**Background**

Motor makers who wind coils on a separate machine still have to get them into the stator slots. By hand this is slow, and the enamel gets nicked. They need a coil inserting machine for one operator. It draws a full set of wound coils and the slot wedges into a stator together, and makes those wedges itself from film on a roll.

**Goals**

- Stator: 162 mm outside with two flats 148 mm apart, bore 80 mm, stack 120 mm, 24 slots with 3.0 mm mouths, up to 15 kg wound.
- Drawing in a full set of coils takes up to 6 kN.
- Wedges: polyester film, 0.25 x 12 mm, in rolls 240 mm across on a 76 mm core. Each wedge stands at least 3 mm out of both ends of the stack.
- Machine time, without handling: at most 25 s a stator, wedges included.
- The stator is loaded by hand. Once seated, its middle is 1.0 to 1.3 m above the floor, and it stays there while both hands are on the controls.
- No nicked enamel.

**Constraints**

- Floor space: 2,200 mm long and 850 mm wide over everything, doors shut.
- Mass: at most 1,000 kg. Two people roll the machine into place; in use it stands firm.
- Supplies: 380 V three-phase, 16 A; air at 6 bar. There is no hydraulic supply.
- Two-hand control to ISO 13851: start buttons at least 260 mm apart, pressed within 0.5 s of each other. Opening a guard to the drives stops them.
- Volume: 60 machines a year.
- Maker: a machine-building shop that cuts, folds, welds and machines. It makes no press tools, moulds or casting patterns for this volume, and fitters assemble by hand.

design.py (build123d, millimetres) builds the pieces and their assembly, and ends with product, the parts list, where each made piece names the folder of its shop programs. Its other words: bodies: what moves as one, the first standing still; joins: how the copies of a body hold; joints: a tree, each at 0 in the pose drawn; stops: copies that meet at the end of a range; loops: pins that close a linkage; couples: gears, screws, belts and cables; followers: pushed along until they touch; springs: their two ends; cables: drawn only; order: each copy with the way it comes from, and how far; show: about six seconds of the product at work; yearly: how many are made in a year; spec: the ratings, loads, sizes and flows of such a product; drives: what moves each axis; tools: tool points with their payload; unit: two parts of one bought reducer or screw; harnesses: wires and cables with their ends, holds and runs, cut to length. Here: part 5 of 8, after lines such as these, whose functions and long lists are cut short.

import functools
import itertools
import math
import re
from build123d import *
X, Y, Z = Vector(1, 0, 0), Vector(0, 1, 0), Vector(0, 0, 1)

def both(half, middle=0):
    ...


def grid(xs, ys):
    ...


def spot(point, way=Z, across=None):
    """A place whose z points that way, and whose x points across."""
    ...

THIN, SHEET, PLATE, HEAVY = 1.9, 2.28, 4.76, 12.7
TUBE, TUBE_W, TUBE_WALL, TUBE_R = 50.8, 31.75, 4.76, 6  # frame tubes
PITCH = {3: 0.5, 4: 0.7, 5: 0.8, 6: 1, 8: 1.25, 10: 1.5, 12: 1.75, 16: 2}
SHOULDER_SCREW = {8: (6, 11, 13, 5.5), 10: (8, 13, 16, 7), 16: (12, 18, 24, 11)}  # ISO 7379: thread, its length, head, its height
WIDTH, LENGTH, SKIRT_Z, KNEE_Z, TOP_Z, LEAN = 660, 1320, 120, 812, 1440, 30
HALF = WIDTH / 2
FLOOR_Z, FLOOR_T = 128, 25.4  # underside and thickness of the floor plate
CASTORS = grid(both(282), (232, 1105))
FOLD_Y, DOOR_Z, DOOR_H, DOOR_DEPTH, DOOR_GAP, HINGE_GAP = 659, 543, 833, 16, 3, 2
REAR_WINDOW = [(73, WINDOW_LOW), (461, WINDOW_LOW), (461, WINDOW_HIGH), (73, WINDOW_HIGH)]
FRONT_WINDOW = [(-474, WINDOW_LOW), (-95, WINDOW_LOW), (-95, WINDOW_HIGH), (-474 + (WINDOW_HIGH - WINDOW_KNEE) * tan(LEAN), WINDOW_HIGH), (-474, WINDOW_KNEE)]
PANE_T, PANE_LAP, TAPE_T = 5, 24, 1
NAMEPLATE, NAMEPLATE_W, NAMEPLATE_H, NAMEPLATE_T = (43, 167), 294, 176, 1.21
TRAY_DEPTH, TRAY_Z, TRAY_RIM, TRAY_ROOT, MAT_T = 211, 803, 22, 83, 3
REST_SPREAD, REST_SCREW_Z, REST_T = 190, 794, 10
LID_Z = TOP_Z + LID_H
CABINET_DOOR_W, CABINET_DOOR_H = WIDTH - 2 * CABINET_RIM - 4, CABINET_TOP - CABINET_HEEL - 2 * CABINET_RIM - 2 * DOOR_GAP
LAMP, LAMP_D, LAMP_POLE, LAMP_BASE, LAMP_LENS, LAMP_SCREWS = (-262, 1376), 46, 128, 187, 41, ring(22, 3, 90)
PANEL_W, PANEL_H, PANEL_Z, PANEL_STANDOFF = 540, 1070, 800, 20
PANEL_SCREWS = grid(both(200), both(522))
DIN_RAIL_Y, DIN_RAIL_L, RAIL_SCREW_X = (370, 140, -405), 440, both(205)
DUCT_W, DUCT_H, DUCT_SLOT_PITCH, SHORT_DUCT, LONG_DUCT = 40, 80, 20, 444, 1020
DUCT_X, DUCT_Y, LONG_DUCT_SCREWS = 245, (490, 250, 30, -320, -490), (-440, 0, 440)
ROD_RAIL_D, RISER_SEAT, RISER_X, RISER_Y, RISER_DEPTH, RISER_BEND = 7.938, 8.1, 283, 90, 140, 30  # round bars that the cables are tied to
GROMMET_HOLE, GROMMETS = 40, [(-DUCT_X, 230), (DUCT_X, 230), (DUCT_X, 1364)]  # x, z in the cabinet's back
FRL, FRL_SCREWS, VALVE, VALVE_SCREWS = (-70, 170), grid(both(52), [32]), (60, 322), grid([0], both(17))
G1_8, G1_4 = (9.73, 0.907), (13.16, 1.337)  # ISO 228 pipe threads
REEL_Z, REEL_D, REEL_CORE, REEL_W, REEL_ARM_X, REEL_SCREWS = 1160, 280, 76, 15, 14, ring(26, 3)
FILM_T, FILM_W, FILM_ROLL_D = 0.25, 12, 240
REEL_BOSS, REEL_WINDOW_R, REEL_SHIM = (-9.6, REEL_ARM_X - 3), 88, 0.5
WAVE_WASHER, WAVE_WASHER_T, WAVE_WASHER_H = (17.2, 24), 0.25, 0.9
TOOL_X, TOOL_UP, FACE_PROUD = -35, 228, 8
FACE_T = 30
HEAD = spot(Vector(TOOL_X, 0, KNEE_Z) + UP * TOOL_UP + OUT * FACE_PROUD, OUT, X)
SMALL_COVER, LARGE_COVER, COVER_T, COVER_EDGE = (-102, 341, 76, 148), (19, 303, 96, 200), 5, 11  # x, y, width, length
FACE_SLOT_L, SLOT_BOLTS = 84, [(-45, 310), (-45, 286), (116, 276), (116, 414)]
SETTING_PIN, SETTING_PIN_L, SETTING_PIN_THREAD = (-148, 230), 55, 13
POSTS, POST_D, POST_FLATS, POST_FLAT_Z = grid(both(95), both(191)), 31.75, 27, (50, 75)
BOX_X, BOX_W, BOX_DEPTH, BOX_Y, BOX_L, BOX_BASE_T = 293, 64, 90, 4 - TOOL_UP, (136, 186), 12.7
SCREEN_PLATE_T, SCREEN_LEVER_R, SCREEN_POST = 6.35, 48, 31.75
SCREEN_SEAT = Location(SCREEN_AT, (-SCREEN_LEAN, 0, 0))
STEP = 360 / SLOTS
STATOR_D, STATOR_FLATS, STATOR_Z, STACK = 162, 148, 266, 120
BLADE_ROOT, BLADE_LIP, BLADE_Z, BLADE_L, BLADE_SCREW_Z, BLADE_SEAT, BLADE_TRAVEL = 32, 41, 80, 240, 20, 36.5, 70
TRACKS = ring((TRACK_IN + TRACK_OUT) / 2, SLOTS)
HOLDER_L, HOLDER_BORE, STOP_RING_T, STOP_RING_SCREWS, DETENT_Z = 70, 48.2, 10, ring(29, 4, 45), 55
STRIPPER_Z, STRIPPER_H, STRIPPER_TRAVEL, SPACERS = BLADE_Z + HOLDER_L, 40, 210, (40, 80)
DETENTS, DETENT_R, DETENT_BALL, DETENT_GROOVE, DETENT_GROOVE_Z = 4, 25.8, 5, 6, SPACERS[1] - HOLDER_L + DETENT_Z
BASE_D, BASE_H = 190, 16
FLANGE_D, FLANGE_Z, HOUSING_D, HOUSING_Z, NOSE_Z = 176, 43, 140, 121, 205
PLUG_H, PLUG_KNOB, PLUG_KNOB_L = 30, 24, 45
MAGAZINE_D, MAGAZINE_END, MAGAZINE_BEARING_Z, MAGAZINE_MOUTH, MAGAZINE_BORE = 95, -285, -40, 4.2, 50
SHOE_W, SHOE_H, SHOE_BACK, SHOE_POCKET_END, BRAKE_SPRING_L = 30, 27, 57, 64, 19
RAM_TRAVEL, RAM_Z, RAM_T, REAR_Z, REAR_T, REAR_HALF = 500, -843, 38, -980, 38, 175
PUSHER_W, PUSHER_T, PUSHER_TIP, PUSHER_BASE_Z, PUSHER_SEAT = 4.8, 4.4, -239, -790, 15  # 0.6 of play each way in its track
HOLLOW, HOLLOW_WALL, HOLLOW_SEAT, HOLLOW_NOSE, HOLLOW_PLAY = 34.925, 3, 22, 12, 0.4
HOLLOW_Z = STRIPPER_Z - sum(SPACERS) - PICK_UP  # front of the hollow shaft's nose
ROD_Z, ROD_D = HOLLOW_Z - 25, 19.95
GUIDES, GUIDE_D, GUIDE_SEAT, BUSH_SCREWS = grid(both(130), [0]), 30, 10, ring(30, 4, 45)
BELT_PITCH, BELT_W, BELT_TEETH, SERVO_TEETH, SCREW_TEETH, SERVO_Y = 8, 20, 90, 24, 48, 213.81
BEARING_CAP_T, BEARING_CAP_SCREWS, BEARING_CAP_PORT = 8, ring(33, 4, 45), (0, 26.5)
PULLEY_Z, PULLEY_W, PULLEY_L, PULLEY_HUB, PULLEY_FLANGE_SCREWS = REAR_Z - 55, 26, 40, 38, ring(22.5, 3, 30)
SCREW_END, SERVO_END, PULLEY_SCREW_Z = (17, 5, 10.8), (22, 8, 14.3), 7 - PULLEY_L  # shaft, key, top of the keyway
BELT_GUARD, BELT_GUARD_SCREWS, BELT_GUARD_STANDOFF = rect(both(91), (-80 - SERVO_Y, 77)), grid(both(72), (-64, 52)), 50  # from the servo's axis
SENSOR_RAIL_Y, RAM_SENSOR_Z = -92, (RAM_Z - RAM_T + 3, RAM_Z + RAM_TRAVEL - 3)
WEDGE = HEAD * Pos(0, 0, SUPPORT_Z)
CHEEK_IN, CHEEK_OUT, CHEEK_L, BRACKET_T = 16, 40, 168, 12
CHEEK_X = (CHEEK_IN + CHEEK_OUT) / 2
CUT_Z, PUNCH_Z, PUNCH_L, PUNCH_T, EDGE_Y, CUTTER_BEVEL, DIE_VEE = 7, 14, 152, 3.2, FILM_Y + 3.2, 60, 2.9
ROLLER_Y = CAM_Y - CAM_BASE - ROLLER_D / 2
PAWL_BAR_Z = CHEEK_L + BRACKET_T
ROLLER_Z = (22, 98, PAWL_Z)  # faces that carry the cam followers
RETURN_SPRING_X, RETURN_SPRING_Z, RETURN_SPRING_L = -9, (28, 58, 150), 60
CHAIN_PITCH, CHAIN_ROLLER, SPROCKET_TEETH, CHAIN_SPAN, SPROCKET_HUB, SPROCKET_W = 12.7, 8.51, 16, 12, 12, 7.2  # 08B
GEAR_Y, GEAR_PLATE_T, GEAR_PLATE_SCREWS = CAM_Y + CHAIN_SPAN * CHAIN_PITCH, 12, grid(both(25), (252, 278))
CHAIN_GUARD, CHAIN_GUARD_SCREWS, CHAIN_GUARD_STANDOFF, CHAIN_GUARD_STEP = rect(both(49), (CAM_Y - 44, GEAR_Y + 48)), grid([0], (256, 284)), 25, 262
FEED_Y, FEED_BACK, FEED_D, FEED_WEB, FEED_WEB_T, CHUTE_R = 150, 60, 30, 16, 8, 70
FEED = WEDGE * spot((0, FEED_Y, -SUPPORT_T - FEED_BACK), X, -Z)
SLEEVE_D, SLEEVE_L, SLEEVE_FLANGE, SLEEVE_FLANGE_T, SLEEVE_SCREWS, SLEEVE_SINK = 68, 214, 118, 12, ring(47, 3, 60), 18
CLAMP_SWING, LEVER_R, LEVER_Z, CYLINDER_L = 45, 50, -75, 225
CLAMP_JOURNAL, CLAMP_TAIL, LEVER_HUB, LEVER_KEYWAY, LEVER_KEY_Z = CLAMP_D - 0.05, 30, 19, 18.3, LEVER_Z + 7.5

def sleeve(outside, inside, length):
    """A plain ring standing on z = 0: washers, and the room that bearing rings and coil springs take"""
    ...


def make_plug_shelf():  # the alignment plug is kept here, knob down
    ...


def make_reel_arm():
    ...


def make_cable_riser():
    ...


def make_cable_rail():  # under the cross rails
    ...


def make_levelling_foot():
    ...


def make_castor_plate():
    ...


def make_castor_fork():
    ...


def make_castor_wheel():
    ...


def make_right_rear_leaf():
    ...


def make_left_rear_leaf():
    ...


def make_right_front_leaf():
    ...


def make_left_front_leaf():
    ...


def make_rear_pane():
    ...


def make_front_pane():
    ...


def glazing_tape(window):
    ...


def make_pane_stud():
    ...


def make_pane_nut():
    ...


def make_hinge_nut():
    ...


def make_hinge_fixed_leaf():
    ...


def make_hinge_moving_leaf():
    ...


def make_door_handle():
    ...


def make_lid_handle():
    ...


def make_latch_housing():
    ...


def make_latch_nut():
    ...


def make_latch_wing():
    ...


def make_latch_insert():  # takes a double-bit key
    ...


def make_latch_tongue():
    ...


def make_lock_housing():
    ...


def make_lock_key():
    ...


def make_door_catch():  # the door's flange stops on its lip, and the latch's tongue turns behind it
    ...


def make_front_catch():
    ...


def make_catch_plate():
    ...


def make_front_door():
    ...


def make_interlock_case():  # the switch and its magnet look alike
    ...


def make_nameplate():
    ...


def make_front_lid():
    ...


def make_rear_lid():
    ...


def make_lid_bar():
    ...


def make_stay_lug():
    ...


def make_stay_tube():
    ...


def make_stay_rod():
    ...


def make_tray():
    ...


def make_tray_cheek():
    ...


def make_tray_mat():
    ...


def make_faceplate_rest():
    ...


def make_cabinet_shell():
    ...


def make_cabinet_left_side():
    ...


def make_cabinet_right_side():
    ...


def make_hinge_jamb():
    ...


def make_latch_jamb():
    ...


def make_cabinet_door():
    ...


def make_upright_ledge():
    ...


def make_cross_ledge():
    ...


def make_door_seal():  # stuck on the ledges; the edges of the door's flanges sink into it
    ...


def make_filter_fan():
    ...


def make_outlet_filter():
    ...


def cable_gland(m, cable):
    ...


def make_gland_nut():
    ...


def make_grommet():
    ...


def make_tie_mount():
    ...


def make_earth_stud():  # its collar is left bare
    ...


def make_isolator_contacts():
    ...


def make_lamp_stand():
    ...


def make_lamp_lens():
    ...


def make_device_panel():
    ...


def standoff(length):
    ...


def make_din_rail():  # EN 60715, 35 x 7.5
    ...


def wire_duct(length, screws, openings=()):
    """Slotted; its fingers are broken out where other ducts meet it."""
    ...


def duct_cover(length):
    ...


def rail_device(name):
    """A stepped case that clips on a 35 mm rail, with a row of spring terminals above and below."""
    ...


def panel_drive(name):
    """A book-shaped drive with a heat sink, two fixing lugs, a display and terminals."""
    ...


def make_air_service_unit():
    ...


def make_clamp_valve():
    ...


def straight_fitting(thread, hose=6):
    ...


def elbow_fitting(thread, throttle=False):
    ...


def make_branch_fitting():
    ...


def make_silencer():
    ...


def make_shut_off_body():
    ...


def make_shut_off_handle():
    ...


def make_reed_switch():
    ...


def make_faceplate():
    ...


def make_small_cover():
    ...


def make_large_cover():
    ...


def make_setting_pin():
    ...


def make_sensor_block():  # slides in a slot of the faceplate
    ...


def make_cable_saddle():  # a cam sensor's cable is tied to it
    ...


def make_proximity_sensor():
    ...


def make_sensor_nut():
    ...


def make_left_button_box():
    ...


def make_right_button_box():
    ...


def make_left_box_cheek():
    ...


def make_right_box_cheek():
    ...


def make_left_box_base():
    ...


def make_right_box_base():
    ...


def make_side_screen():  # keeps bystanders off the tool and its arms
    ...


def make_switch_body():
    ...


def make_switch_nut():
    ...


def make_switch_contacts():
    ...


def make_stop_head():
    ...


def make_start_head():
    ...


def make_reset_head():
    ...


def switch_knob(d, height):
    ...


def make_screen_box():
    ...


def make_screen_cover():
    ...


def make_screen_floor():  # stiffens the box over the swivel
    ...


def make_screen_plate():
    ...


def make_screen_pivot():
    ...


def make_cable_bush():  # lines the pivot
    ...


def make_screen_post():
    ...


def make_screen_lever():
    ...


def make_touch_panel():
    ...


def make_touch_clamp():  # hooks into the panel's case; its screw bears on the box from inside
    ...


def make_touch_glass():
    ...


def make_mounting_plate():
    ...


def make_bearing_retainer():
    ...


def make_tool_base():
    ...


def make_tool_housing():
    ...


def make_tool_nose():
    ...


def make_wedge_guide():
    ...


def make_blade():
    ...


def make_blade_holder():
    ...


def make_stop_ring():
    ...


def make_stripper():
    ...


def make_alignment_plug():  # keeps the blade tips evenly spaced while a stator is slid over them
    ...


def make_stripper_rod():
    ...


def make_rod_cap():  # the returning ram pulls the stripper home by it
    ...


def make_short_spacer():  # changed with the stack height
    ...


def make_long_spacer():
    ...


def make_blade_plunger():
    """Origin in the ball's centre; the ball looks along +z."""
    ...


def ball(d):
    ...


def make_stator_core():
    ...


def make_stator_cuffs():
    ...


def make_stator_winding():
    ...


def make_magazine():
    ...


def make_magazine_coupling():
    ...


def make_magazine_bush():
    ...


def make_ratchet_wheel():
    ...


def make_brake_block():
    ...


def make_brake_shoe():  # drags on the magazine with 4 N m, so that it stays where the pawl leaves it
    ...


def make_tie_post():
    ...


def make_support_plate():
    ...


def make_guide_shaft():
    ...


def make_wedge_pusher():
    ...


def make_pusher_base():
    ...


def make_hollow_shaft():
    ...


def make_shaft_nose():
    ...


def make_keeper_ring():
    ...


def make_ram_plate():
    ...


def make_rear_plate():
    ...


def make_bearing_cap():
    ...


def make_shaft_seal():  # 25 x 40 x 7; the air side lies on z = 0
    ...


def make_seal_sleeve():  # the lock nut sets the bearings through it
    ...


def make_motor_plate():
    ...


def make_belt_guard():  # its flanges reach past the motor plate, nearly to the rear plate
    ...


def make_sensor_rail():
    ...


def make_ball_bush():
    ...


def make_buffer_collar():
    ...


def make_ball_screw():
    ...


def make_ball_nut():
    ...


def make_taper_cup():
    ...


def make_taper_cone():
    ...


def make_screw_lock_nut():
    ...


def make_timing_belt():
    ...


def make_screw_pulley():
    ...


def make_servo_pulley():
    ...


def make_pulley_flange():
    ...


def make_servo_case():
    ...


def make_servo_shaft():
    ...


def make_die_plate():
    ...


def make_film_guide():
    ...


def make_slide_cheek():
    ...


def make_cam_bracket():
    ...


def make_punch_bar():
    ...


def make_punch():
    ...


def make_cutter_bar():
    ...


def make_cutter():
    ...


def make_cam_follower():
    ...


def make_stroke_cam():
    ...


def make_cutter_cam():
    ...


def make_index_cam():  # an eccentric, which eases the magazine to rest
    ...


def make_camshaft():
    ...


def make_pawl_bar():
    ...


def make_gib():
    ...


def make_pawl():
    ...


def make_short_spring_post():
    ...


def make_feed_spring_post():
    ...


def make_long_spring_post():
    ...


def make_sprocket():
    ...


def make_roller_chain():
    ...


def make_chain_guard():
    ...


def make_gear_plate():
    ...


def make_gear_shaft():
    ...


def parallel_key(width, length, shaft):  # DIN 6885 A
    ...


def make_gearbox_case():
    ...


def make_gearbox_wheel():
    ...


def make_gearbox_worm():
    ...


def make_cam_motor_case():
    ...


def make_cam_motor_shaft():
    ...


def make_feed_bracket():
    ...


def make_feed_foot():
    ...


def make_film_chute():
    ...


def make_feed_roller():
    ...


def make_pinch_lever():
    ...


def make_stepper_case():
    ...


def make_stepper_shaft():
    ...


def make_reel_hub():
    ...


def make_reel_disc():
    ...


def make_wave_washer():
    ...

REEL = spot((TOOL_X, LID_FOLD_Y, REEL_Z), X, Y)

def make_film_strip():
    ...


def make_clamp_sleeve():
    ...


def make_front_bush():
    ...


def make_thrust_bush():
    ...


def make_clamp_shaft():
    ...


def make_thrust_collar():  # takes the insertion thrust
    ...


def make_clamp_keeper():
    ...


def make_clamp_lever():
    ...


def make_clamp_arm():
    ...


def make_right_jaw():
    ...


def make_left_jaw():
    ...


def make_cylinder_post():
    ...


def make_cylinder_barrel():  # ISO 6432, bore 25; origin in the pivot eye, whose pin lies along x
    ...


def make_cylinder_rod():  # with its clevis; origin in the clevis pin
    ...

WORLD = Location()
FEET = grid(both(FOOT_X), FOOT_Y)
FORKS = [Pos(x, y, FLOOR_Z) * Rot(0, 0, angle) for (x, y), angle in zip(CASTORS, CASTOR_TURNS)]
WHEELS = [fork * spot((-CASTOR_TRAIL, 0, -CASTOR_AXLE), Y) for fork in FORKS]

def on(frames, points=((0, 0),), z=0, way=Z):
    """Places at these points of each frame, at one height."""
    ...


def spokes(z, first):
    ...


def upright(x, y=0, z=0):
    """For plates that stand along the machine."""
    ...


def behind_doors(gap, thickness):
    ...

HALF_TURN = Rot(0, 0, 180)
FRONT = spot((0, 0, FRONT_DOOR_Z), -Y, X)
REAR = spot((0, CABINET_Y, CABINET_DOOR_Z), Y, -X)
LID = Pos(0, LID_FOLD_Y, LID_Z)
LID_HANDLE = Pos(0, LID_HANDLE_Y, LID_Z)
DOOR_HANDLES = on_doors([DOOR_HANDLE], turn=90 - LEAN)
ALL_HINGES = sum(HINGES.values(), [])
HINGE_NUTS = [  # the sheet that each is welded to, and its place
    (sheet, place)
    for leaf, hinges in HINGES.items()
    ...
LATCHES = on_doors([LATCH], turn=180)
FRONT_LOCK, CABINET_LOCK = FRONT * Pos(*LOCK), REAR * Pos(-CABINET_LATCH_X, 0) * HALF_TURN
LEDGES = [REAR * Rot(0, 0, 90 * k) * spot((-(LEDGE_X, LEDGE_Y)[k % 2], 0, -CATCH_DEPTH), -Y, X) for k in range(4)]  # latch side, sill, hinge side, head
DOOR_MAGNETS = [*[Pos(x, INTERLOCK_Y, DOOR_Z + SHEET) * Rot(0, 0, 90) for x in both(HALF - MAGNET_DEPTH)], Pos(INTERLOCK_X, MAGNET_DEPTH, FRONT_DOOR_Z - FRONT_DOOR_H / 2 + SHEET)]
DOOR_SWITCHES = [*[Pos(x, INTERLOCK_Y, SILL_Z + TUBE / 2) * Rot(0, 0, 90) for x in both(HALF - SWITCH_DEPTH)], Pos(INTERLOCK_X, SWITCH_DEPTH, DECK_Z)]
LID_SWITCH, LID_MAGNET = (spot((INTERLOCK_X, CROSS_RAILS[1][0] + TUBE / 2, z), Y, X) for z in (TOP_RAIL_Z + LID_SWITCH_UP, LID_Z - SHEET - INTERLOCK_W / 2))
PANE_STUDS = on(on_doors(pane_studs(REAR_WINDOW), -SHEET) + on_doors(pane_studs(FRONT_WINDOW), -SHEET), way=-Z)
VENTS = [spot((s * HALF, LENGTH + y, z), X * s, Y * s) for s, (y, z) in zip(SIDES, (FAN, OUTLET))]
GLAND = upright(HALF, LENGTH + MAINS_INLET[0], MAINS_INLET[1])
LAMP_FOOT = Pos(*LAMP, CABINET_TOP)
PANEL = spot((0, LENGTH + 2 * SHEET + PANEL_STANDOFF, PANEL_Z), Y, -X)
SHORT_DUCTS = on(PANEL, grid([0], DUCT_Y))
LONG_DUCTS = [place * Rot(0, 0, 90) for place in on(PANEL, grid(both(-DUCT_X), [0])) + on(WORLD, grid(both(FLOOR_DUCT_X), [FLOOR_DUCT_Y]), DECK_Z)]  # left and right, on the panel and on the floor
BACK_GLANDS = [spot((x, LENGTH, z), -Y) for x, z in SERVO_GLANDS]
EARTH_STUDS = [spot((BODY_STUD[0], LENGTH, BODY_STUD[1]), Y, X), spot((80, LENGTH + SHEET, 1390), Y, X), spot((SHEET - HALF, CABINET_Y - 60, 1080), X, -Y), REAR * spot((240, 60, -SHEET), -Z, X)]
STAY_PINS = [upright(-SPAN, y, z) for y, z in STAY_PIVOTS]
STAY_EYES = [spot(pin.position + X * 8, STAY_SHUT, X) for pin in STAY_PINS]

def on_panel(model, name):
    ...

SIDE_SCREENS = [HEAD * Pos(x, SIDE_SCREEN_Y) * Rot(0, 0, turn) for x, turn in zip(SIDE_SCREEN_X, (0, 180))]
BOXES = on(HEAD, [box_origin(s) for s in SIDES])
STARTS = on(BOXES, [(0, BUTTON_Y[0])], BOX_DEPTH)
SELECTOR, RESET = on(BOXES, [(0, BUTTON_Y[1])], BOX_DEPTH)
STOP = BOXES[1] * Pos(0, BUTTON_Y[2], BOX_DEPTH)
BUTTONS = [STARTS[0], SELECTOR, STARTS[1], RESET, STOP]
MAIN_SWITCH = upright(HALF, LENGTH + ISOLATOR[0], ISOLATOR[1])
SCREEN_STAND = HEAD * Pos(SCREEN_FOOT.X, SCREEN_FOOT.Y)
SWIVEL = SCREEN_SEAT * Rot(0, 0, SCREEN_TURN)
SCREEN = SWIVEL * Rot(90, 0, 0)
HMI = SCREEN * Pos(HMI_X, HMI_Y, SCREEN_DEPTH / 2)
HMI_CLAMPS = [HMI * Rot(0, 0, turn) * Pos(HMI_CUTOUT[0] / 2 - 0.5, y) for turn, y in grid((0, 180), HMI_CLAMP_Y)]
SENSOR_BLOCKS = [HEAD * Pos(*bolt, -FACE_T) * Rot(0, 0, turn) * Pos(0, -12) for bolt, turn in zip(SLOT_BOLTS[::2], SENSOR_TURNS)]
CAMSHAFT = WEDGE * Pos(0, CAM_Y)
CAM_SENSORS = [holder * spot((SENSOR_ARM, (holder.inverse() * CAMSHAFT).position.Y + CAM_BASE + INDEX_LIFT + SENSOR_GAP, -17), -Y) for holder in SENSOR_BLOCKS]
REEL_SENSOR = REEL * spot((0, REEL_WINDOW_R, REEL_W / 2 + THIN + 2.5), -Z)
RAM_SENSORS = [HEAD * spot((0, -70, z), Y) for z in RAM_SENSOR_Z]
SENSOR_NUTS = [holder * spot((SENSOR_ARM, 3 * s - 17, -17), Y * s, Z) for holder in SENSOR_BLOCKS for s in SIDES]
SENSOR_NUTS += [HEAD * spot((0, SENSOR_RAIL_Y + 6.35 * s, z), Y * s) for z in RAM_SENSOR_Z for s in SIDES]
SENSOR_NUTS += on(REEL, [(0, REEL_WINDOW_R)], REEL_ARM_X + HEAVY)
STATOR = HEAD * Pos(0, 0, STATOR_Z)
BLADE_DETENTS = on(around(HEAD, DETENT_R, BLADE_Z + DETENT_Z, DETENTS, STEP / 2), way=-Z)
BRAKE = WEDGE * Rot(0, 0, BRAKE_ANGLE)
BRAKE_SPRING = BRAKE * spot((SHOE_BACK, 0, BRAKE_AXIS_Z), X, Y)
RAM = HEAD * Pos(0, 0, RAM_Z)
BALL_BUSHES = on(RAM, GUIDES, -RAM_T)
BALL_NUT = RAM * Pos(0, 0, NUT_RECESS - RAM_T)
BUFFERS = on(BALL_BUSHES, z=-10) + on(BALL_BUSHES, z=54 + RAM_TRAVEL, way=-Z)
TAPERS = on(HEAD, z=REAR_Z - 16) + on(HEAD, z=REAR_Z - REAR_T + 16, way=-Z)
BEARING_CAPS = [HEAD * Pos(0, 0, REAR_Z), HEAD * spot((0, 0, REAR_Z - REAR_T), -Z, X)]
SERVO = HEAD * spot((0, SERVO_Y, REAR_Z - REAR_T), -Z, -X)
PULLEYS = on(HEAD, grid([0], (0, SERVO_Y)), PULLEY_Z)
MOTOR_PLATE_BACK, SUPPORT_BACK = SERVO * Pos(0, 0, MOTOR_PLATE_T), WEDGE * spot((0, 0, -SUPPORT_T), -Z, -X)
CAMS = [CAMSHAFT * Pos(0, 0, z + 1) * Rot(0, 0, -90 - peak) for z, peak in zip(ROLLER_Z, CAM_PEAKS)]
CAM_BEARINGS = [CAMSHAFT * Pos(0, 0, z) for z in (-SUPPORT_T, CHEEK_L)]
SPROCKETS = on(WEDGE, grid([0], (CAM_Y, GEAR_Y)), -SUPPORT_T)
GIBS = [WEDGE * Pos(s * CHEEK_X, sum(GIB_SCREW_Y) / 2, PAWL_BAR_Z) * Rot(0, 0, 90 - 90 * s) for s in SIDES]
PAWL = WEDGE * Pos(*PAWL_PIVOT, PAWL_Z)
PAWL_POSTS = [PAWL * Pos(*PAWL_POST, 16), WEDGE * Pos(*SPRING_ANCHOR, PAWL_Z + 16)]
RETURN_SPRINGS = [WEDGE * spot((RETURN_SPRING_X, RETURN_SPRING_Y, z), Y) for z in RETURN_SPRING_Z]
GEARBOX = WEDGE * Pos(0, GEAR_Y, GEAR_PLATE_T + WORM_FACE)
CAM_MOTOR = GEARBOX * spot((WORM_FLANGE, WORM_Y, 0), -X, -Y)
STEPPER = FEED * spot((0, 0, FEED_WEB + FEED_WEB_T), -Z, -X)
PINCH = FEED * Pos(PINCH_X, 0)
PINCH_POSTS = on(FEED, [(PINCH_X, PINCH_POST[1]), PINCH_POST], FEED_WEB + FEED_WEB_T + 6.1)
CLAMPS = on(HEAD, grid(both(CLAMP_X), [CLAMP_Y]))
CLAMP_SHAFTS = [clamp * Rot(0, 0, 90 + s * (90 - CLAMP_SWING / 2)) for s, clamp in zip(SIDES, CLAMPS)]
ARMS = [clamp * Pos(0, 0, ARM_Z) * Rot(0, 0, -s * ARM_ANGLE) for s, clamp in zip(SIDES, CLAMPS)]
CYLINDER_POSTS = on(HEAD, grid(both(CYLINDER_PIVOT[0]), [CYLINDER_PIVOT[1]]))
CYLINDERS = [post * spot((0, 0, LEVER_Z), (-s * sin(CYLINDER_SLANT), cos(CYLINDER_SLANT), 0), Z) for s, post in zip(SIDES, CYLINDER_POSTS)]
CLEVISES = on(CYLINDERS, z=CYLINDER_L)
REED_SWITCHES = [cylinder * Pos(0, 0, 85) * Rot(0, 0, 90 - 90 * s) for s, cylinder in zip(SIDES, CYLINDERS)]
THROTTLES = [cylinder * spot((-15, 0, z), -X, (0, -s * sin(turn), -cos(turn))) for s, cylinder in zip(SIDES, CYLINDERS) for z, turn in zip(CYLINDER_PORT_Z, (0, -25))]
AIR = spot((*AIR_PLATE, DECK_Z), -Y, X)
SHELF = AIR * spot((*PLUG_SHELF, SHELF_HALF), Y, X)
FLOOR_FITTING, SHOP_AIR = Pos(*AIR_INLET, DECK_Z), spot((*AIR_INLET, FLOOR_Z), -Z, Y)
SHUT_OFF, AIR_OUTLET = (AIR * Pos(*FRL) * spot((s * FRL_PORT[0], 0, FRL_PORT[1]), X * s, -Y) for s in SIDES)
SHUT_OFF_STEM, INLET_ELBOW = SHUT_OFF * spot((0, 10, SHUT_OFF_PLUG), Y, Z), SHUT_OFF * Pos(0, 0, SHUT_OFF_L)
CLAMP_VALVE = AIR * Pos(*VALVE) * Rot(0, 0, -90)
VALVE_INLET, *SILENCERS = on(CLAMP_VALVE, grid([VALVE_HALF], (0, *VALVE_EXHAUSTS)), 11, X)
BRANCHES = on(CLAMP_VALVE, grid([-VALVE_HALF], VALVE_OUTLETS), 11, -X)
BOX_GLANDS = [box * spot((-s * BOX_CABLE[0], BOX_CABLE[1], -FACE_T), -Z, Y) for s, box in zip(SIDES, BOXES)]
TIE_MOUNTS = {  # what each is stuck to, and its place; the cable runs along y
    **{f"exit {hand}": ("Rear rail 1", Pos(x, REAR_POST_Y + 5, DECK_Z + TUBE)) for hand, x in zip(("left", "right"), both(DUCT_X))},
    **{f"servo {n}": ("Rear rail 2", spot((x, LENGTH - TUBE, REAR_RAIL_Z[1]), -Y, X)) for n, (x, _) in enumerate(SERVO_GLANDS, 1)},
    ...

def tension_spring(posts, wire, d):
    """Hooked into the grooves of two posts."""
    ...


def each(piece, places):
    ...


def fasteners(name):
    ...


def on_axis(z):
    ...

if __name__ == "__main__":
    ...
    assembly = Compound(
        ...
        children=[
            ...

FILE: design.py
            SHELF * make_plug_shelf(),  # Plug shelf
            REEL * Pos(0, 0, REEL_ARM_X) * make_reel_arm(),  # Reel arm
            FRONT_LOCK * make_front_catch(),  # Front catch
            *each(make_cable_riser(), on(WORLD, grid(both(RISER_X), [0]))),  # Cable riser
            Pos(DUCT_X, 0, TOP_Z - TUBE - ROD_RAIL_D / 2) * make_cable_rail(),  # Cable rail
            *each(make_levelling_foot(), on(WORLD, FEET)),  # Levelling foot
            *each(make_castor_plate(), on(WORLD, CASTORS, FLOOR_Z)),  # Castor plate
            *each(make_castor_fork(), FORKS),  # Castor fork
            *each(make_castor_wheel(), WHEELS),  # Castor wheel
            spot((-HALF, FOLD_Y, DOOR_Z), -X, -Y) * make_left_rear_leaf(),  # Left rear leaf
            spot((-HALF, FOLD_Y, DOOR_Z), -X, -Y) * make_left_front_leaf(),  # Left front leaf
            upright(HALF, FOLD_Y, DOOR_Z) * make_right_rear_leaf(),  # Right rear leaf
            upright(HALF, FOLD_Y, DOOR_Z) * make_right_front_leaf(),  # Right front leaf
            *each(make_rear_pane(), behind_doors(TAPE_T, PANE_T)),  # Rear pane
            *each(make_front_pane(), behind_doors(TAPE_T, PANE_T)),  # Front pane
            *each(glazing_tape(REAR_WINDOW), behind_doors(0, TAPE_T)),  # Rear tape
            *each(glazing_tape(FRONT_WINDOW), behind_doors(0, TAPE_T)),  # Front tape
            *each(make_pane_stud(), PANE_STUDS),  # Pane stud
            *each(make_pane_nut(), on(PANE_STUDS, z=TAPE_T + PANE_T)),  # Pane nut
            *each(make_hinge_fixed_leaf(), ALL_HINGES),  # Hinge fixed leaf
            *each(make_hinge_moving_leaf(), ALL_HINGES),  # Hinge moving leaf
            *each(make_hinge_nut(), [place for _, place in HINGE_NUTS]),  # Hinge nut
            *each(make_door_handle(), DOOR_HANDLES),  # Door handle
            *each(make_latch_housing(), LATCHES),  # Latch housing
            *each(make_latch_nut(), LATCHES),  # Latch nut
            *each(make_latch_wing(), LATCHES),  # Latch wing
            *each(make_latch_tongue(), LATCHES),  # Latch tongue
            *each(make_door_catch(), LATCHES),  # Door catch
            *each(make_catch_plate(), LATCHES),  # Catch plate
            FRONT * make_front_door(),  # Front door
            FRONT * Pos(*NAMEPLATE) * make_nameplate(),  # Nameplate
            FRONT_LOCK * make_lock_housing(),  # Lock housing
            FRONT_LOCK * make_latch_nut(),  # Lock nut
            FRONT_LOCK * make_lock_key(),  # Lock key
            FRONT_LOCK * make_latch_tongue(),  # Lock tongue
            LID * make_front_lid(),  # Front lid
            LID * make_rear_lid(),  # Rear lid
            Pos(0, LENGTH, LID_Z) * make_lid_bar(),  # Lid bar
            LID_HANDLE * make_lid_handle(),  # Lid handle
            STAY_PINS[1] * make_stay_lug(),  # Stay lug
            STAY_EYES[0] * make_stay_rod(),  # Stay rod
            STAY_EYES[1] * make_stay_tube(),  # Stay tube
            *each(make_interlock_case(), [*DOOR_SWITCHES, LID_SWITCH]),  # Interlock switch
            *each(make_interlock_case(), [*DOOR_MAGNETS, LID_MAGNET]),  # Interlock magnet
            Pos(0, 0, TRAY_Z) * make_tray(),  # Tray
            *each(make_tray_cheek(), [upright(x, 0, TRAY_Z) for x in (-HALF, HALF - THIN)]),  # Tray cheek
            Pos(0, 0, TRAY_Z - TRAY_RIM + THIN) * make_tray_mat(),  # Tray mat
            *each(make_faceplate_rest(), on(WORLD, grid(both(REST_SPREAD, TOOL_X), [-THIN]), REST_SCREW_Z)),  # Faceplate rest
            Pos(0, LENGTH) * make_cabinet_shell(),  # Cabinet shell
            upright(-HALF, LENGTH) * make_cabinet_left_side(),  # Cabinet left side
            upright(HALF - SHEET, LENGTH) * make_cabinet_right_side(),  # Cabinet right side
            REAR * Pos(CABINET_DOOR_W / 2, 0) * make_hinge_jamb(),  # Hinge jamb
            REAR * HALF_TURN * Pos(CABINET_DOOR_W / 2, 0) * make_latch_jamb(),  # Latch jamb
            *each(make_upright_ledge(), LEDGES[::2]),  # Upright ledge
            *each(make_cross_ledge(), LEDGES[1::2]),  # Cross ledge
            REAR * make_cabinet_door(),  # Cabinet door
            REAR * make_door_seal(),  # Door seal
            CABINET_LOCK * make_latch_housing(),  # Cabinet lock housing
            CABINET_LOCK * make_latch_nut(),  # Cabinet lock nut
            CABINET_LOCK * make_latch_insert(),  # Cabinet lock insert
            CABINET_LOCK * make_latch_tongue(),  # Cabinet lock tongue
            VENTS[0] * make_filter_fan(),  # Filter fan
            VENTS[1] * make_outlet_filter(),  # Outlet filter
            MAIN_SWITCH * make_switch_body(),  # Isolator body
            MAIN_SWITCH * switch_knob(48, 34),  # Isolator knob
            MAIN_SWITCH * make_isolator_contacts(),  # Isolator contacts
            *each(cable_gland(20, 10), [GLAND, BACK_GLANDS[0]]),  # Power gland
            BACK_GLANDS[1] * cable_gland(20, 7),  # Encoder gland
            BOX_GLANDS[0] * cable_gland(16, 7),  # Left box gland
            BOX_GLANDS[1] * cable_gland(16, 8.5),  # Right box gland
            *each(make_gland_nut(), on([GLAND, *BACK_GLANDS], z=-SHEET)),  # Gland nut
            *each(make_grommet(), [spot((x, LENGTH + SHEET / 2, z), Y) for x, z in GROMMETS]),  # Grommet
            *each(make_tie_mount(), [place for _, place in TIE_MOUNTS.values()]),  # Tie mount
            *each(make_earth_stud(), EARTH_STUDS),  # Earth stud
            *each(make_pane_nut(), on(EARTH_STUDS, z=7)),  # Earth nut
            LAMP_FOOT * make_lamp_stand(),  # Lamp stand
            LAMP_FOOT * Pos(0, 0, LAMP_BASE) * make_lamp_lens(),  # Green lens
            LAMP_FOOT * Pos(0, 0, LAMP_BASE + LAMP_LENS) * make_lamp_lens(),  # Amber lens
            LAMP_FOOT * Pos(0, 0, LAMP_BASE + 2 * LAMP_LENS) * make_lamp_lens(),  # Red lens

            PANEL * make_device_panel(),  # Device panel
            *each(standoff(PANEL_STANDOFF), on(PANEL, PANEL_SCREWS, -SHEET - PANEL_STANDOFF)),  # Panel standoff
            *each(make_din_rail(), on(PANEL, grid([0], DIN_RAIL_Y))),  # DIN rail
            *each(wire_duct(SHORT_DUCT, RAIL_SCREW_X), SHORT_DUCTS),  # Short duct
            *each(wire_duct(LONG_DUCT, LONG_DUCT_SCREWS, DUCT_Y), LONG_DUCTS),  # Long duct
            *each(duct_cover(SHORT_DUCT), on(SHORT_DUCTS, z=DUCT_H)),  # Short duct cover
            *each(duct_cover(LONG_DUCT), on(LONG_DUCTS, z=DUCT_H)),  # Long duct cover
            *on_panel(rail_device, "End stop"),  # End stop
            *on_panel(rail_device, "Main breaker"),  # Main breaker
            *on_panel(rail_device, "Control breaker"),  # Control breaker
            *on_panel(rail_device, "Branch breaker"),  # Branch breaker
            *on_panel(rail_device, "Contactor"),  # Contactor
            *on_panel(rail_device, "Power supply"),  # Power supply
            *on_panel(rail_device, "Safety relay"),  # Safety relay
            *on_panel(rail_device, "Two-hand relay"),  # Two-hand relay
            *on_panel(rail_device, "Controller"),  # Controller
            *on_panel(rail_device, "Terminal row"),  # Terminal row
            *on_panel(rail_device, "Earth terminals"),  # Earth terminals
            *on_panel(panel_drive, "Servo drive"),  # Servo drive
            *on_panel(panel_drive, "Inverter"),  # Inverter
            *on_panel(panel_drive, "Stepper drive"),  # Stepper drive
            AIR * Pos(*FRL) * make_air_service_unit(),  # Air service unit
            CLAMP_VALVE * make_clamp_valve(),  # Clamp valve
            SHUT_OFF * make_shut_off_body(),  # Shut-off body
            SHUT_OFF_STEM * make_shut_off_handle(),  # Shut-off handle
            INLET_ELBOW * elbow_fitting(G1_4),  # Inlet elbow
            SHOP_AIR * elbow_fitting(G1_4),  # Shop air elbow
            FLOOR_FITTING * straight_fitting(G1_4, 8),  # Floor fitting
            AIR_OUTLET * straight_fitting(G1_4),  # Outlet fitting
            VALVE_INLET * straight_fitting(G1_8),  # Supply fitting
            *each(make_branch_fitting(), BRANCHES),  # Branch fitting
            *each(make_silencer(), SILENCERS),  # Silencer
            *each(elbow_fitting(G1_8, True), THROTTLES),  # Throttle
            *each(make_reed_switch(), REED_SWITCHES),  # Reed switch
            HEAD * make_faceplate(),  # Faceplate
            HEAD * Pos(*SMALL_COVER[:2]) * make_small_cover(),  # Small cover
            HEAD * Pos(*LARGE_COVER[:2]) * make_large_cover(),  # Large cover
            HEAD * Pos(*SETTING_PIN) * make_setting_pin(),  # Setting pin
            *each(make_sensor_block(), SENSOR_BLOCKS),  # Sensor block
            HEAD * Pos(*SLOT_BOLTS[3], -FACE_T) * make_cable_saddle(),  # Cable saddle
            *each(make_proximity_sensor(), [*CAM_SENSORS, *RAM_SENSORS, REEL_SENSOR]),  # Proximity sensor
            *each(make_sensor_nut(), SENSOR_NUTS),  # Sensor nut
            BOXES[0] * make_left_box_base(),  # Left box base
            BOXES[1] * make_right_box_base(),  # Right box base
            BOXES[0] * make_left_button_box(),  # Left button box
            BOXES[1] * make_right_button_box(),  # Right button box
            *each(make_left_box_cheek(), [BOXES[0] * upright(x) for x in (-BOX_W / 2, BOX_W / 2 - THIN)]),  # Left box cheek
            *each(make_right_box_cheek(), [BOXES[1] * upright(x) for x in (-BOX_W / 2, BOX_W / 2 - THIN)]),  # Right box cheek
            *each(make_side_screen(), SIDE_SCREENS),  # Side screen
            *each(make_switch_body(), STARTS),  # Start body
            *each(make_start_head(), STARTS),  # Start button
            RESET * make_switch_body(),  # Reset body
            RESET * make_reset_head(),  # Reset button
            STOP * make_switch_body(),  # Stop body
            STOP * make_stop_head(),  # Stop button
            SELECTOR * make_switch_body(),  # Selector body
            SELECTOR * switch_knob(24, 30),  # Selector knob
            *each(make_switch_nut(), on(BUTTONS, z=-THIN) + on(MAIN_SWITCH, z=-SHEET)),  # Switch nut
            *each(make_switch_contacts(), STARTS),  # Start contact block
            *each(make_switch_contacts(), [SELECTOR, RESET]),  # Contact block
            STOP * make_switch_contacts(),  # Stop contact block
            SCREEN_STAND * make_screen_post(),  # Screen post
            SCREEN_SEAT * make_screen_plate(),  # Screen plate
            SCREEN_SEAT * make_screen_pivot(),  # Screen pivot
            SCREEN_SEAT * make_cable_bush(),  # Cable bush
            SCREEN * make_screen_box(),  # Screen box
            SCREEN * make_screen_cover(),  # Screen cover
            SWIVEL * Pos(0, 0, THIN) * make_screen_floor(),  # Screen floor
            SWIVEL * Pos(SCREEN_LEVER_R, 0, -SCREEN_PLATE_T) * make_screen_lever(),  # Screen lever
            HMI * make_touch_panel(),  # Touch panel
            HMI * make_touch_glass(),  # Touch glass
            *each(make_touch_clamp(), HMI_CLAMPS),  # Touch clamp
            HEAD * make_mounting_plate(),  # Mounting plate
            HEAD * make_tool_base(),  # Tool base
            on_axis(BASE_H) * make_tool_housing(),  # Tool housing
            on_axis(HOUSING_Z) * make_tool_nose(),  # Tool nose
            *each(make_wedge_guide(), spokes(BASE_H, STEP / 2)),  # Wedge guide
            *each(make_blade(), spokes(BLADE_Z, STEP / 2)),  # Blade
            on_axis(BLADE_Z) * make_blade_holder(),  # Blade holder
            on_axis(BLADE_Z - STOP_RING_T) * make_stop_ring(),  # Stop ring
            *each(make_blade_plunger(), BLADE_DETENTS),  # Blade plunger
            *each(ball(DETENT_BALL), BLADE_DETENTS),  # Blade plunger ball
            on_axis(STRIPPER_Z) * make_stripper(),  # Stripper
            on_axis(STRIPPER_Z - SPACERS[1]) * make_long_spacer(),  # Long spacer
            on_axis(STRIPPER_Z - sum(SPACERS)) * make_short_spacer(),  # Short spacer
            on_axis(ROD_Z) * make_stripper_rod(),  # Stripper rod
            on_axis(ROD_Z) * make_rod_cap(),  # Rod cap
            SHELF * spot((0, 0, PLUG_H), -Z, X) * make_alignment_plug(),  # Alignment plug
            STATOR * make_stator_core(),  # Stator core
            STATOR * Pos(0, 0, STACK) * make_stator_cuffs(),  # Stator cuffs
            STATOR * make_stator_winding(),  # Stator winding
            HEAD * make_magazine(),  # Magazine
            on_axis(MAGAZINE_END) * make_magazine_coupling(),  # Magazine coupling
            on_axis(MAGAZINE_BEARING_Z) * sleeve(111, MAGAZINE_D, 24),  # Magazine bearing inner
            on_axis(MAGAZINE_BEARING_Z) * sleeve(145, 111.1, 24),  # Magazine bearing outer
            on_axis(MAGAZINE_BEARING_Z) * make_bearing_retainer(),  # Bearing retainer
            on_axis(MAGAZINE_BEARING_Z) * make_ratchet_wheel(),  # Ratchet wheel
            WEDGE * make_magazine_bush(),  # Magazine bush
            BRAKE * make_brake_block(),  # Brake block
            BRAKE * Pos(0, 0, 0.05) * make_brake_shoe(),  # Brake shoe
            BRAKE_SPRING * sleeve(12, 8, BRAKE_SPRING_L),  # Brake spring
            *each(make_tie_post(), on(WEDGE, POSTS)),  # Tie post
            WEDGE * make_support_plate(),  # Support plate
            *each(make_guide_shaft(), on(HEAD, GUIDES, REAR_Z - GUIDE_SEAT)),  # Guide shaft
            *each(make_buffer_collar(), BUFFERS),  # Buffer collar
            *each(make_wedge_pusher(), on(spokes(PUSHER_BASE_Z - PUSHER_SEAT, 0), TRACKS[:1])),  # Wedge pusher
            on_axis(PUSHER_BASE_Z) * make_pusher_base(),  # Pusher base
            on_axis(PUSHER_BASE_Z - HOLLOW_SEAT) * make_hollow_shaft(),  # Hollow shaft
            on_axis(HOLLOW_Z) * make_shaft_nose(),  # Shaft nose
            RAM * Pos(0, 0, -5.95) * sleeve(70, 50, 6.95),  # Thrust bearing shaft washer
            RAM * Pos(0, 0, -13) * sleeve(70, 52, 7),  # Thrust bearing seat washer
            RAM * make_keeper_ring(),  # Keeper ring
            RAM * make_ram_plate(),  # Ram plate
            *each(make_ball_bush(), BALL_BUSHES),  # Ball bush
            BALL_NUT * make_ball_nut(),  # Ball nut
            on_axis(REAR_Z) * make_ball_screw(),  # Ball screw
            on_axis(REAR_Z) * make_rear_plate(),  # Rear plate
            *each(make_taper_cup(), TAPERS),  # Taper cup
            *each(make_taper_cone(), TAPERS),  # Taper cone
            *each(make_bearing_cap(), BEARING_CAPS),  # Bearing cap
            *each(make_shaft_seal(), on(BEARING_CAPS, z=BEARING_CAP_T - 0.5, way=-Z)),  # Shaft seal
            on_axis(REAR_Z - REAR_T) * make_seal_sleeve(),  # Seal sleeve
            on_axis(REAR_Z - REAR_T - BEARING_CAP_T) * make_screw_lock_nut(),  # Screw lock nut
            on_axis(PULLEY_Z - PULLEY_L / 2) * parallel_key(5, 32, SCREW_END[0]),  # Pulley key
            HEAD * Pos(0, SENSOR_RAIL_Y, REAR_Z) * make_sensor_rail(),  # Sensor rail
            HEAD * Pos(0, SERVO_Y, REAR_Z - REAR_T) * make_motor_plate(),  # Motor plate
            SERVO * make_servo_case(),  # Servo case
            SERVO * make_servo_shaft(),  # Servo shaft
            PULLEYS[0] * make_screw_pulley(),  # Screw pulley
            PULLEYS[1] * make_servo_pulley(),  # Servo pulley
            *each(make_pulley_flange(), [PULLEYS[1], PULLEYS[1] * Pos(0, 0, THIN - PULLEY_W)]),  # Pulley flange
            on_axis(PULLEY_Z - PULLEY_W / 2) * make_timing_belt(),  # Timing belt
            *each(standoff(BELT_GUARD_STANDOFF), on(MOTOR_PLATE_BACK, BELT_GUARD_SCREWS)),  # Belt guard standoff
            MOTOR_PLATE_BACK * Pos(0, 0, BELT_GUARD_STANDOFF + THIN) * make_belt_guard(),  # Belt guard
            WEDGE * make_die_plate(),  # Die plate
            WEDGE * make_film_guide(),  # Film guide
            *each(make_slide_cheek(), on(WEDGE, grid(both(CHEEK_X), [0]))),  # Slide cheek
            WEDGE * Pos(0, 0, CHEEK_L) * make_cam_bracket(),  # Cam bracket
            WEDGE * make_punch_bar(),  # Punch bar
            WEDGE * make_punch(),  # Punch
            WEDGE * make_cutter_bar(),  # Cutter bar
            WEDGE * Pos(0, 0, CUT_Z) * make_cutter(),  # Cutter
            *each(sleeve(10, 7.5, RETURN_SPRING_L), RETURN_SPRINGS),  # Return spring
            *each(make_cam_follower(), [WEDGE * Pos(0, ROLLER_Y, z) for z in ROLLER_Z]),  # Cam follower
            WEDGE * Pos(0, 0, PAWL_BAR_Z) * make_pawl_bar(),  # Pawl bar
            *each(make_gib(), GIBS),  # Gib
            PAWL * make_pawl(),  # Pawl
            *each(make_short_spring_post(), [PAWL_POSTS[0], PINCH_POSTS[1]]),  # Short spring post
            PAWL_POSTS[1] * make_long_spring_post(),  # Long spring post
            tension_spring(PAWL_POSTS, 1.2, 10),  # Pawl spring
            CAMSHAFT * make_camshaft(),  # Camshaft
            CAMS[0] * make_cutter_cam(),  # Cutter cam
            CAMS[1] * make_stroke_cam(),  # Stroke cam
            CAMS[2] * make_index_cam(),  # Index cam
            *each(sleeve(27, 20, 12), CAM_BEARINGS),  # Cam bearing inner
            *each(sleeve(42, 27.1, 12), CAM_BEARINGS),  # Cam bearing outer
            *each(make_sprocket(), SPROCKETS),  # Sprocket
            SPROCKETS[0] * Pos(0, 0, -SPROCKET_HUB - SPROCKET_W / 2) * make_roller_chain(),  # Roller chain
            *each(standoff(CHAIN_GUARD_STANDOFF), on(SUPPORT_BACK, CHAIN_GUARD_SCREWS)),  # Chain guard standoff
            SUPPORT_BACK * Pos(0, 0, CHAIN_GUARD_STANDOFF + THIN) * make_chain_guard(),  # Chain guard
            WEDGE * Pos(0, GEAR_Y) * make_gear_plate(),  # Gear plate
            GEARBOX * make_gearbox_case(),  # Gearbox case
            GEARBOX * make_gearbox_wheel(),  # Gearbox wheel
            CAM_MOTOR * make_gearbox_worm(),  # Gearbox worm
            GEARBOX * make_gear_shaft(),  # Gear shaft
            GEARBOX * parallel_key(5, 40, 14),  # Gear key
            GEARBOX * Pos(0, 0, 31.5) * sleeve(20, 5.3, 1.5),  # Gear shaft washer
            CAM_MOTOR * make_cam_motor_case(),  # Cam motor case
            CAM_MOTOR * make_cam_motor_shaft(),  # Cam motor shaft
            FEED * make_feed_bracket(),  # Feed bracket
            FEED * make_feed_foot(),  # Feed foot
            FEED * make_film_chute(),  # Film chute
            FEED * make_feed_roller(),  # Feed roller
            STEPPER * make_stepper_case(),  # Stepper case
            STEPPER * make_stepper_shaft(),  # Stepper shaft
            PINCH * make_pinch_lever(),  # Pinch lever
            PINCH * Pos(0, 0, -7.8) * sleeve(FEED_D, 8.05, 15.8),  # Pinch roller
            PINCH_POSTS[0] * make_feed_spring_post(),  # Feed spring post
            tension_spring(PINCH_POSTS, 1, 7),  # Pinch spring
            REEL * make_reel_hub(),  # Reel hub
            REEL * Pos(0, 0, REEL_BOSS[1]) * sleeve(30, 17, 3),  # Reel drag washer
            REEL * Pos(0, 0, REEL_BOSS[0] - REEL_SHIM) * sleeve(24, 17, REEL_SHIM),  # Reel shim
            REEL * Pos(0, 0, REEL_BOSS[0] - REEL_SHIM - WAVE_WASHER_H) * make_wave_washer(),  # Reel wave washer
            *each(make_reel_disc(), [REEL * Pos(0, 0, z) for z in (-REEL_W / 2 - THIN, REEL_W / 2)]),  # Reel disc
            REEL * Pos(0, 0, -FILM_W / 2) * sleeve(FILM_ROLL_D, REEL_CORE, FILM_W),  # Film roll
            FEED * make_film_strip(),  # Film strip
            *each(make_clamp_sleeve(), CLAMPS),  # Clamp sleeve
            *each(make_front_bush(), on(CLAMPS, z=SLEEVE_L)),  # Front bush
            *each(make_thrust_bush(), on(CLAMPS, z=-FACE_T, way=-Z)),  # Thrust bush
            *each(make_clamp_keeper(), on(CLAMPS, z=-FACE_T)),  # Clamp keeper
            *each(make_clamp_shaft(), CLAMP_SHAFTS),  # Clamp shaft
            *each(make_clamp_lever(), on(CLAMP_SHAFTS, z=LEVER_Z)),  # Clamp lever
            *each(make_thrust_collar(), CLAMPS),  # Thrust collar
            *each(parallel_key(8, 20, CLAMP_TAIL), on(CLAMP_SHAFTS, z=LEVER_KEY_Z)),  # Lever key
            *each(sleeve(37, 13, 3), on(CLAMPS, z=LEVER_Z - 7.9)),  # Lever washer
            *each(make_clamp_arm(), ARMS),  # Clamp arm
            ARMS[0] * make_left_jaw(),  # Left jaw
            ARMS[1] * make_right_jaw(),  # Right jaw
            *each(make_cylinder_post(), on(CYLINDER_POSTS, z=-FACE_T)),  # Cylinder post
            *each(make_cylinder_barrel(), CYLINDERS),  # Cylinder barrel
            *each(make_cylinder_rod(), CLEVISES),  # Cylinder rod
            *fasteners("Foot nut"),  # Foot nut
            *fasteners("Castor screw"),  # Castor screw
            *fasteners("Hinge screw"),  # Hinge screw
            *fasteners("Leaf screw"),  # Leaf screw
            *fasteners("Door handle screw"),  # Door handle screw
            *fasteners("Lid handle screw"),  # Lid handle screw
            *fasteners("Catch screw"),  # Catch screw
            *fasteners("Nameplate screw"),  # Nameplate screw
            *fasteners("Lid bar screw"),  # Lid bar screw
            *fasteners("Interlock screw"),  # Interlock screw
            *fasteners("Magnet screw"),  # Magnet screw
            *fasteners("Rest screw"),  # Rest screw
            *fasteners("Cabinet screw"),  # Cabinet screw
            *fasteners("Vent screw"),  # Vent screw
            *fasteners("Lamp screw"),  # Lamp screw
            *fasteners("Panel screw"),  # Panel screw
            *fasteners("Rail screw"),  # Rail screw
            *fasteners("Duct screw"),  # Duct screw
            *fasteners("Stay pivot"),  # Stay pivot
            *fasteners("Air unit screw"),  # Air unit screw
            *fasteners("Valve screw"),  # Valve screw
            *fasteners("Faceplate screw"),  # Faceplate screw
            *fasteners("Faceplate dowel"),  # Faceplate dowel
            *fasteners("Cover screw"),  # Cover screw
            *fasteners("Setting pin screw"),  # Setting pin screw
            *fasteners("Slot washer"),  # Slot washer
            *fasteners("Slot bolt"),  # Slot bolt
            *fasteners("Box base screw"),  # Box base screw
            *fasteners("Box screw"),  # Box screw
            *fasteners("Side screen screw"),  # Side screen screw
            *fasteners("Screen post screw"),  # Screen post screw
            *fasteners("Screen cover screw"),  # Screen cover screw
            *fasteners("Touch clamp screw"),  # Touch clamp screw
            *fasteners("Mounting screw"),  # Mounting screw
            *fasteners("Housing screw"),  # Housing screw
            *fasteners("Housing dowel"),  # Housing dowel
            *fasteners("Nose screw"),  # Nose screw
            *fasteners("Blade screw"),  # Blade screw
            *fasteners("Stop ring screw"),  # Stop ring screw
            *fasteners("Stripper screw"),  # Stripper screw
            *fasteners("Rod cap screw"),  # Rod cap screw
            *fasteners("Retainer screw"),  # Retainer screw
            *fasteners("Coupling screw"),  # Coupling screw
            *fasteners("Ratchet screw"),  # Ratchet screw
            *fasteners("Brake block screw"),  # Brake block screw
            *fasteners("Brake screw"),  # Brake screw
            *fasteners("Brake nut"),  # Brake nut
            *fasteners("Post screw"),  # Post screw
            *fasteners("Post stud"),  # Post stud
            *fasteners("Support screw"),  # Support screw
            *fasteners("Front guide screw"),  # Front guide screw
            *fasteners("Rear guide screw"),  # Rear guide screw
            *fasteners("Front sensor rail screw"),  # Front sensor rail screw
            *fasteners("Rear sensor rail screw"),  # Rear sensor rail screw
            *fasteners("Collar screw"),  # Collar screw
            *fasteners("Keeper screw"),  # Keeper screw
            *fasteners("Ball bush screw"),  # Ball bush screw
            *fasteners("Ball nut screw"),  # Ball nut screw
            *fasteners("Ball nut nipple"),  # Ball nut nipple
            *fasteners("Bearing cap screw"),  # Bearing cap screw
            *fasteners("Bearing nipple"),  # Bearing nipple
            *fasteners("Grease plug"),  # Grease plug
            *fasteners("Eye bolt"),  # Eye bolt
            *fasteners("Motor plate screw"),  # Motor plate screw
            *fasteners("Servo screw"),  # Servo screw
            *fasteners("Pulley screw"),  # Pulley screw
            *fasteners("Pulley flange screw"),  # Pulley flange screw
            *fasteners("Belt guard screw"),  # Belt guard screw
            *fasteners("Stand washer"),  # Stand washer
            *fasteners("Stand screw"),  # Stand screw
            *fasteners("Die screw"),  # Die screw
            *fasteners("Cheek screw"),  # Cheek screw
            *fasteners("Cheek dowel"),  # Cheek dowel
            *fasteners("Cheek nipple"),  # Cheek nipple
            *fasteners("Gib screw"),  # Gib screw
            *fasteners("Punch screw"),  # Punch screw
            *fasteners("Cutter screw"),  # Cutter screw
            *fasteners("Pawl pivot"),  # Pawl pivot
            *fasteners("Pawl stop"),  # Pawl stop
            *fasteners("Cam pin"),  # Cam pin
            *fasteners("Sprocket pin"),  # Sprocket pin
            *fasteners("Gear plate screw"),  # Gear plate screw
            *fasteners("Gearbox screw"),  # Gearbox screw
            *fasteners("Gear shaft screw"),  # Gear shaft screw
            *fasteners("Cam motor screw"),  # Cam motor screw
            *fasteners("Chain guard screw"),  # Chain guard screw
            *fasteners("Feed screw"),  # Feed screw
            *fasteners("Feed bracket screw"),  # Feed bracket screw
            *fasteners("Chute screw"),  # Chute screw
            *fasteners("Stepper screw"),  # Stepper screw
            *fasteners("Roller screw"),  # Roller screw
            *fasteners("Pinch pivot"),  # Pinch pivot
            *fasteners("Pinch axle"),  # Pinch axle
            *fasteners("Reel axle"),  # Reel axle
            *fasteners("Reel screw"),  # Reel screw
            *fasteners("Sleeve screw"),  # Sleeve screw
            *fasteners("Clamp keeper screw"),  # Clamp keeper screw
            *fasteners("Clamp stop"),  # Clamp stop
            *fasteners("Clamp nipple"),  # Clamp nipple
            *fasteners("Lever screw"),  # Lever screw
            *fasteners("Clevis pin"),  # Clevis pin
            *fasteners("Clevis nut"),  # Clevis nut
            *fasteners("Cylinder pivot"),  # Cylinder pivot
            *fasteners("Arm screw"),  # Arm screw
            *fasteners("Jaw screw"),  # Jaw screw
        ]
    )


# ======== Pieces

S235, DC01, C45, O1, BRONZE, ALLOY = "mild steel S235", "steel DC01", "steel C45", "tool steel O1", "bronze CuSn12", "aluminium 6061-T6"
BLUE, LIGHT_BLUE, WHITE, GREY, DARK_GREY, BROWN = "#1070c4 paint", "#4aa8e0 paint", "#f4f4f4 paint", "#7b858c paint", "#626b69 paint", "#5d4a44 paint"
BLACKENED, BRIGHT, ZINC, BLACK, PANE, CASE = "blackened steel", "ground steel", "zinc steel", "black plastic", "#1d4426 plastic", "#c9ccce plastic"


def made(material, finish, names):
    return {name: {"folder": name.lower().replace(" ", "_"), "material": material, "finish": finish} for name in names.split(", ")}


def bought(sold_as, material, finish, grams, *threads):
    return {"bought": sold_as, "material": material, "finish": finish, "grams": grams, "threads": sum(threads, [])}


def male(d, pitch, start, end):
    return [{"male": True, "d": d, "pitch": pitch, "from": [0, 0, start], "to": [0, 0, end]}]


def female(d, pitch, start, end, at=((0, 0),)):
    return [{"male": False, "d": d, "pitch": pitch, "from": [x, y, start], "to": [x, y, end]} for x, y in at]


def port(d, pitch, start, end):
    return [{"male": False, "d": d, "pitch": pitch, "from": start, "to": end}]


def ports(thread, depth, unit, fittings):
    return sum((port(*thread, *[(unit.inverse() * fitting * Pos(0, 0, z)).position for z in (0, -depth)]) for fitting in fittings), [])


def bought_standoff(length):
    return bought(f"hexagon standoff M5 x {length}, male and female", "zinc steel", ZINC, round(0.42 * length), male(5, 0.8, 0, -7), female(5, 0.8, length, length - 10))


def standard(size):
    if size.startswith("DIN71412"):
        return bought("grease nipple M6, DIN 71412 A, straight", "zinc steel", ZINC, 3.1, male(6, 1, 0, -5.5))
    if size.startswith("ISO4035"):
        return bought("thin hexagon nut M16, ISO 4035", "zinc steel", ZINC, 19, female(16, 2, 0, 8))
    if size.startswith("DIN580"):
        return bought("eye bolt DIN580 M10, 230 kg, steel C15E, zinc-plated", "forged steel C15E", ZINC, 93, male(10, 1.5, 0, -17))
    if size.startswith("ISO8752"):
        return bought(f"slotted spring pin ISO 8752 {size.split()[1].replace('x', ' x ')}, heavy duty", "spring steel", BLACKENED, 3)
    if not size.startswith("ISO7379"):
        return {"bought": size, "finish": BLACKENED if size.startswith(("ISO4762", "ISO4026")) else ZINC}
    d, length = map(int, size.split()[1].split("x"))
    m, thread_l, head, head_h = SHOULDER_SCREW[d]
    grams = round(0.006 * (d * d * length + m * m * thread_l + head * head * head_h))
    return bought(f"shoulder screw {d} x {length} with M{m} thread, ISO 7379", C45, BLACKENED, grams, male(m, PITCH[m], -length, -length - thread_l))
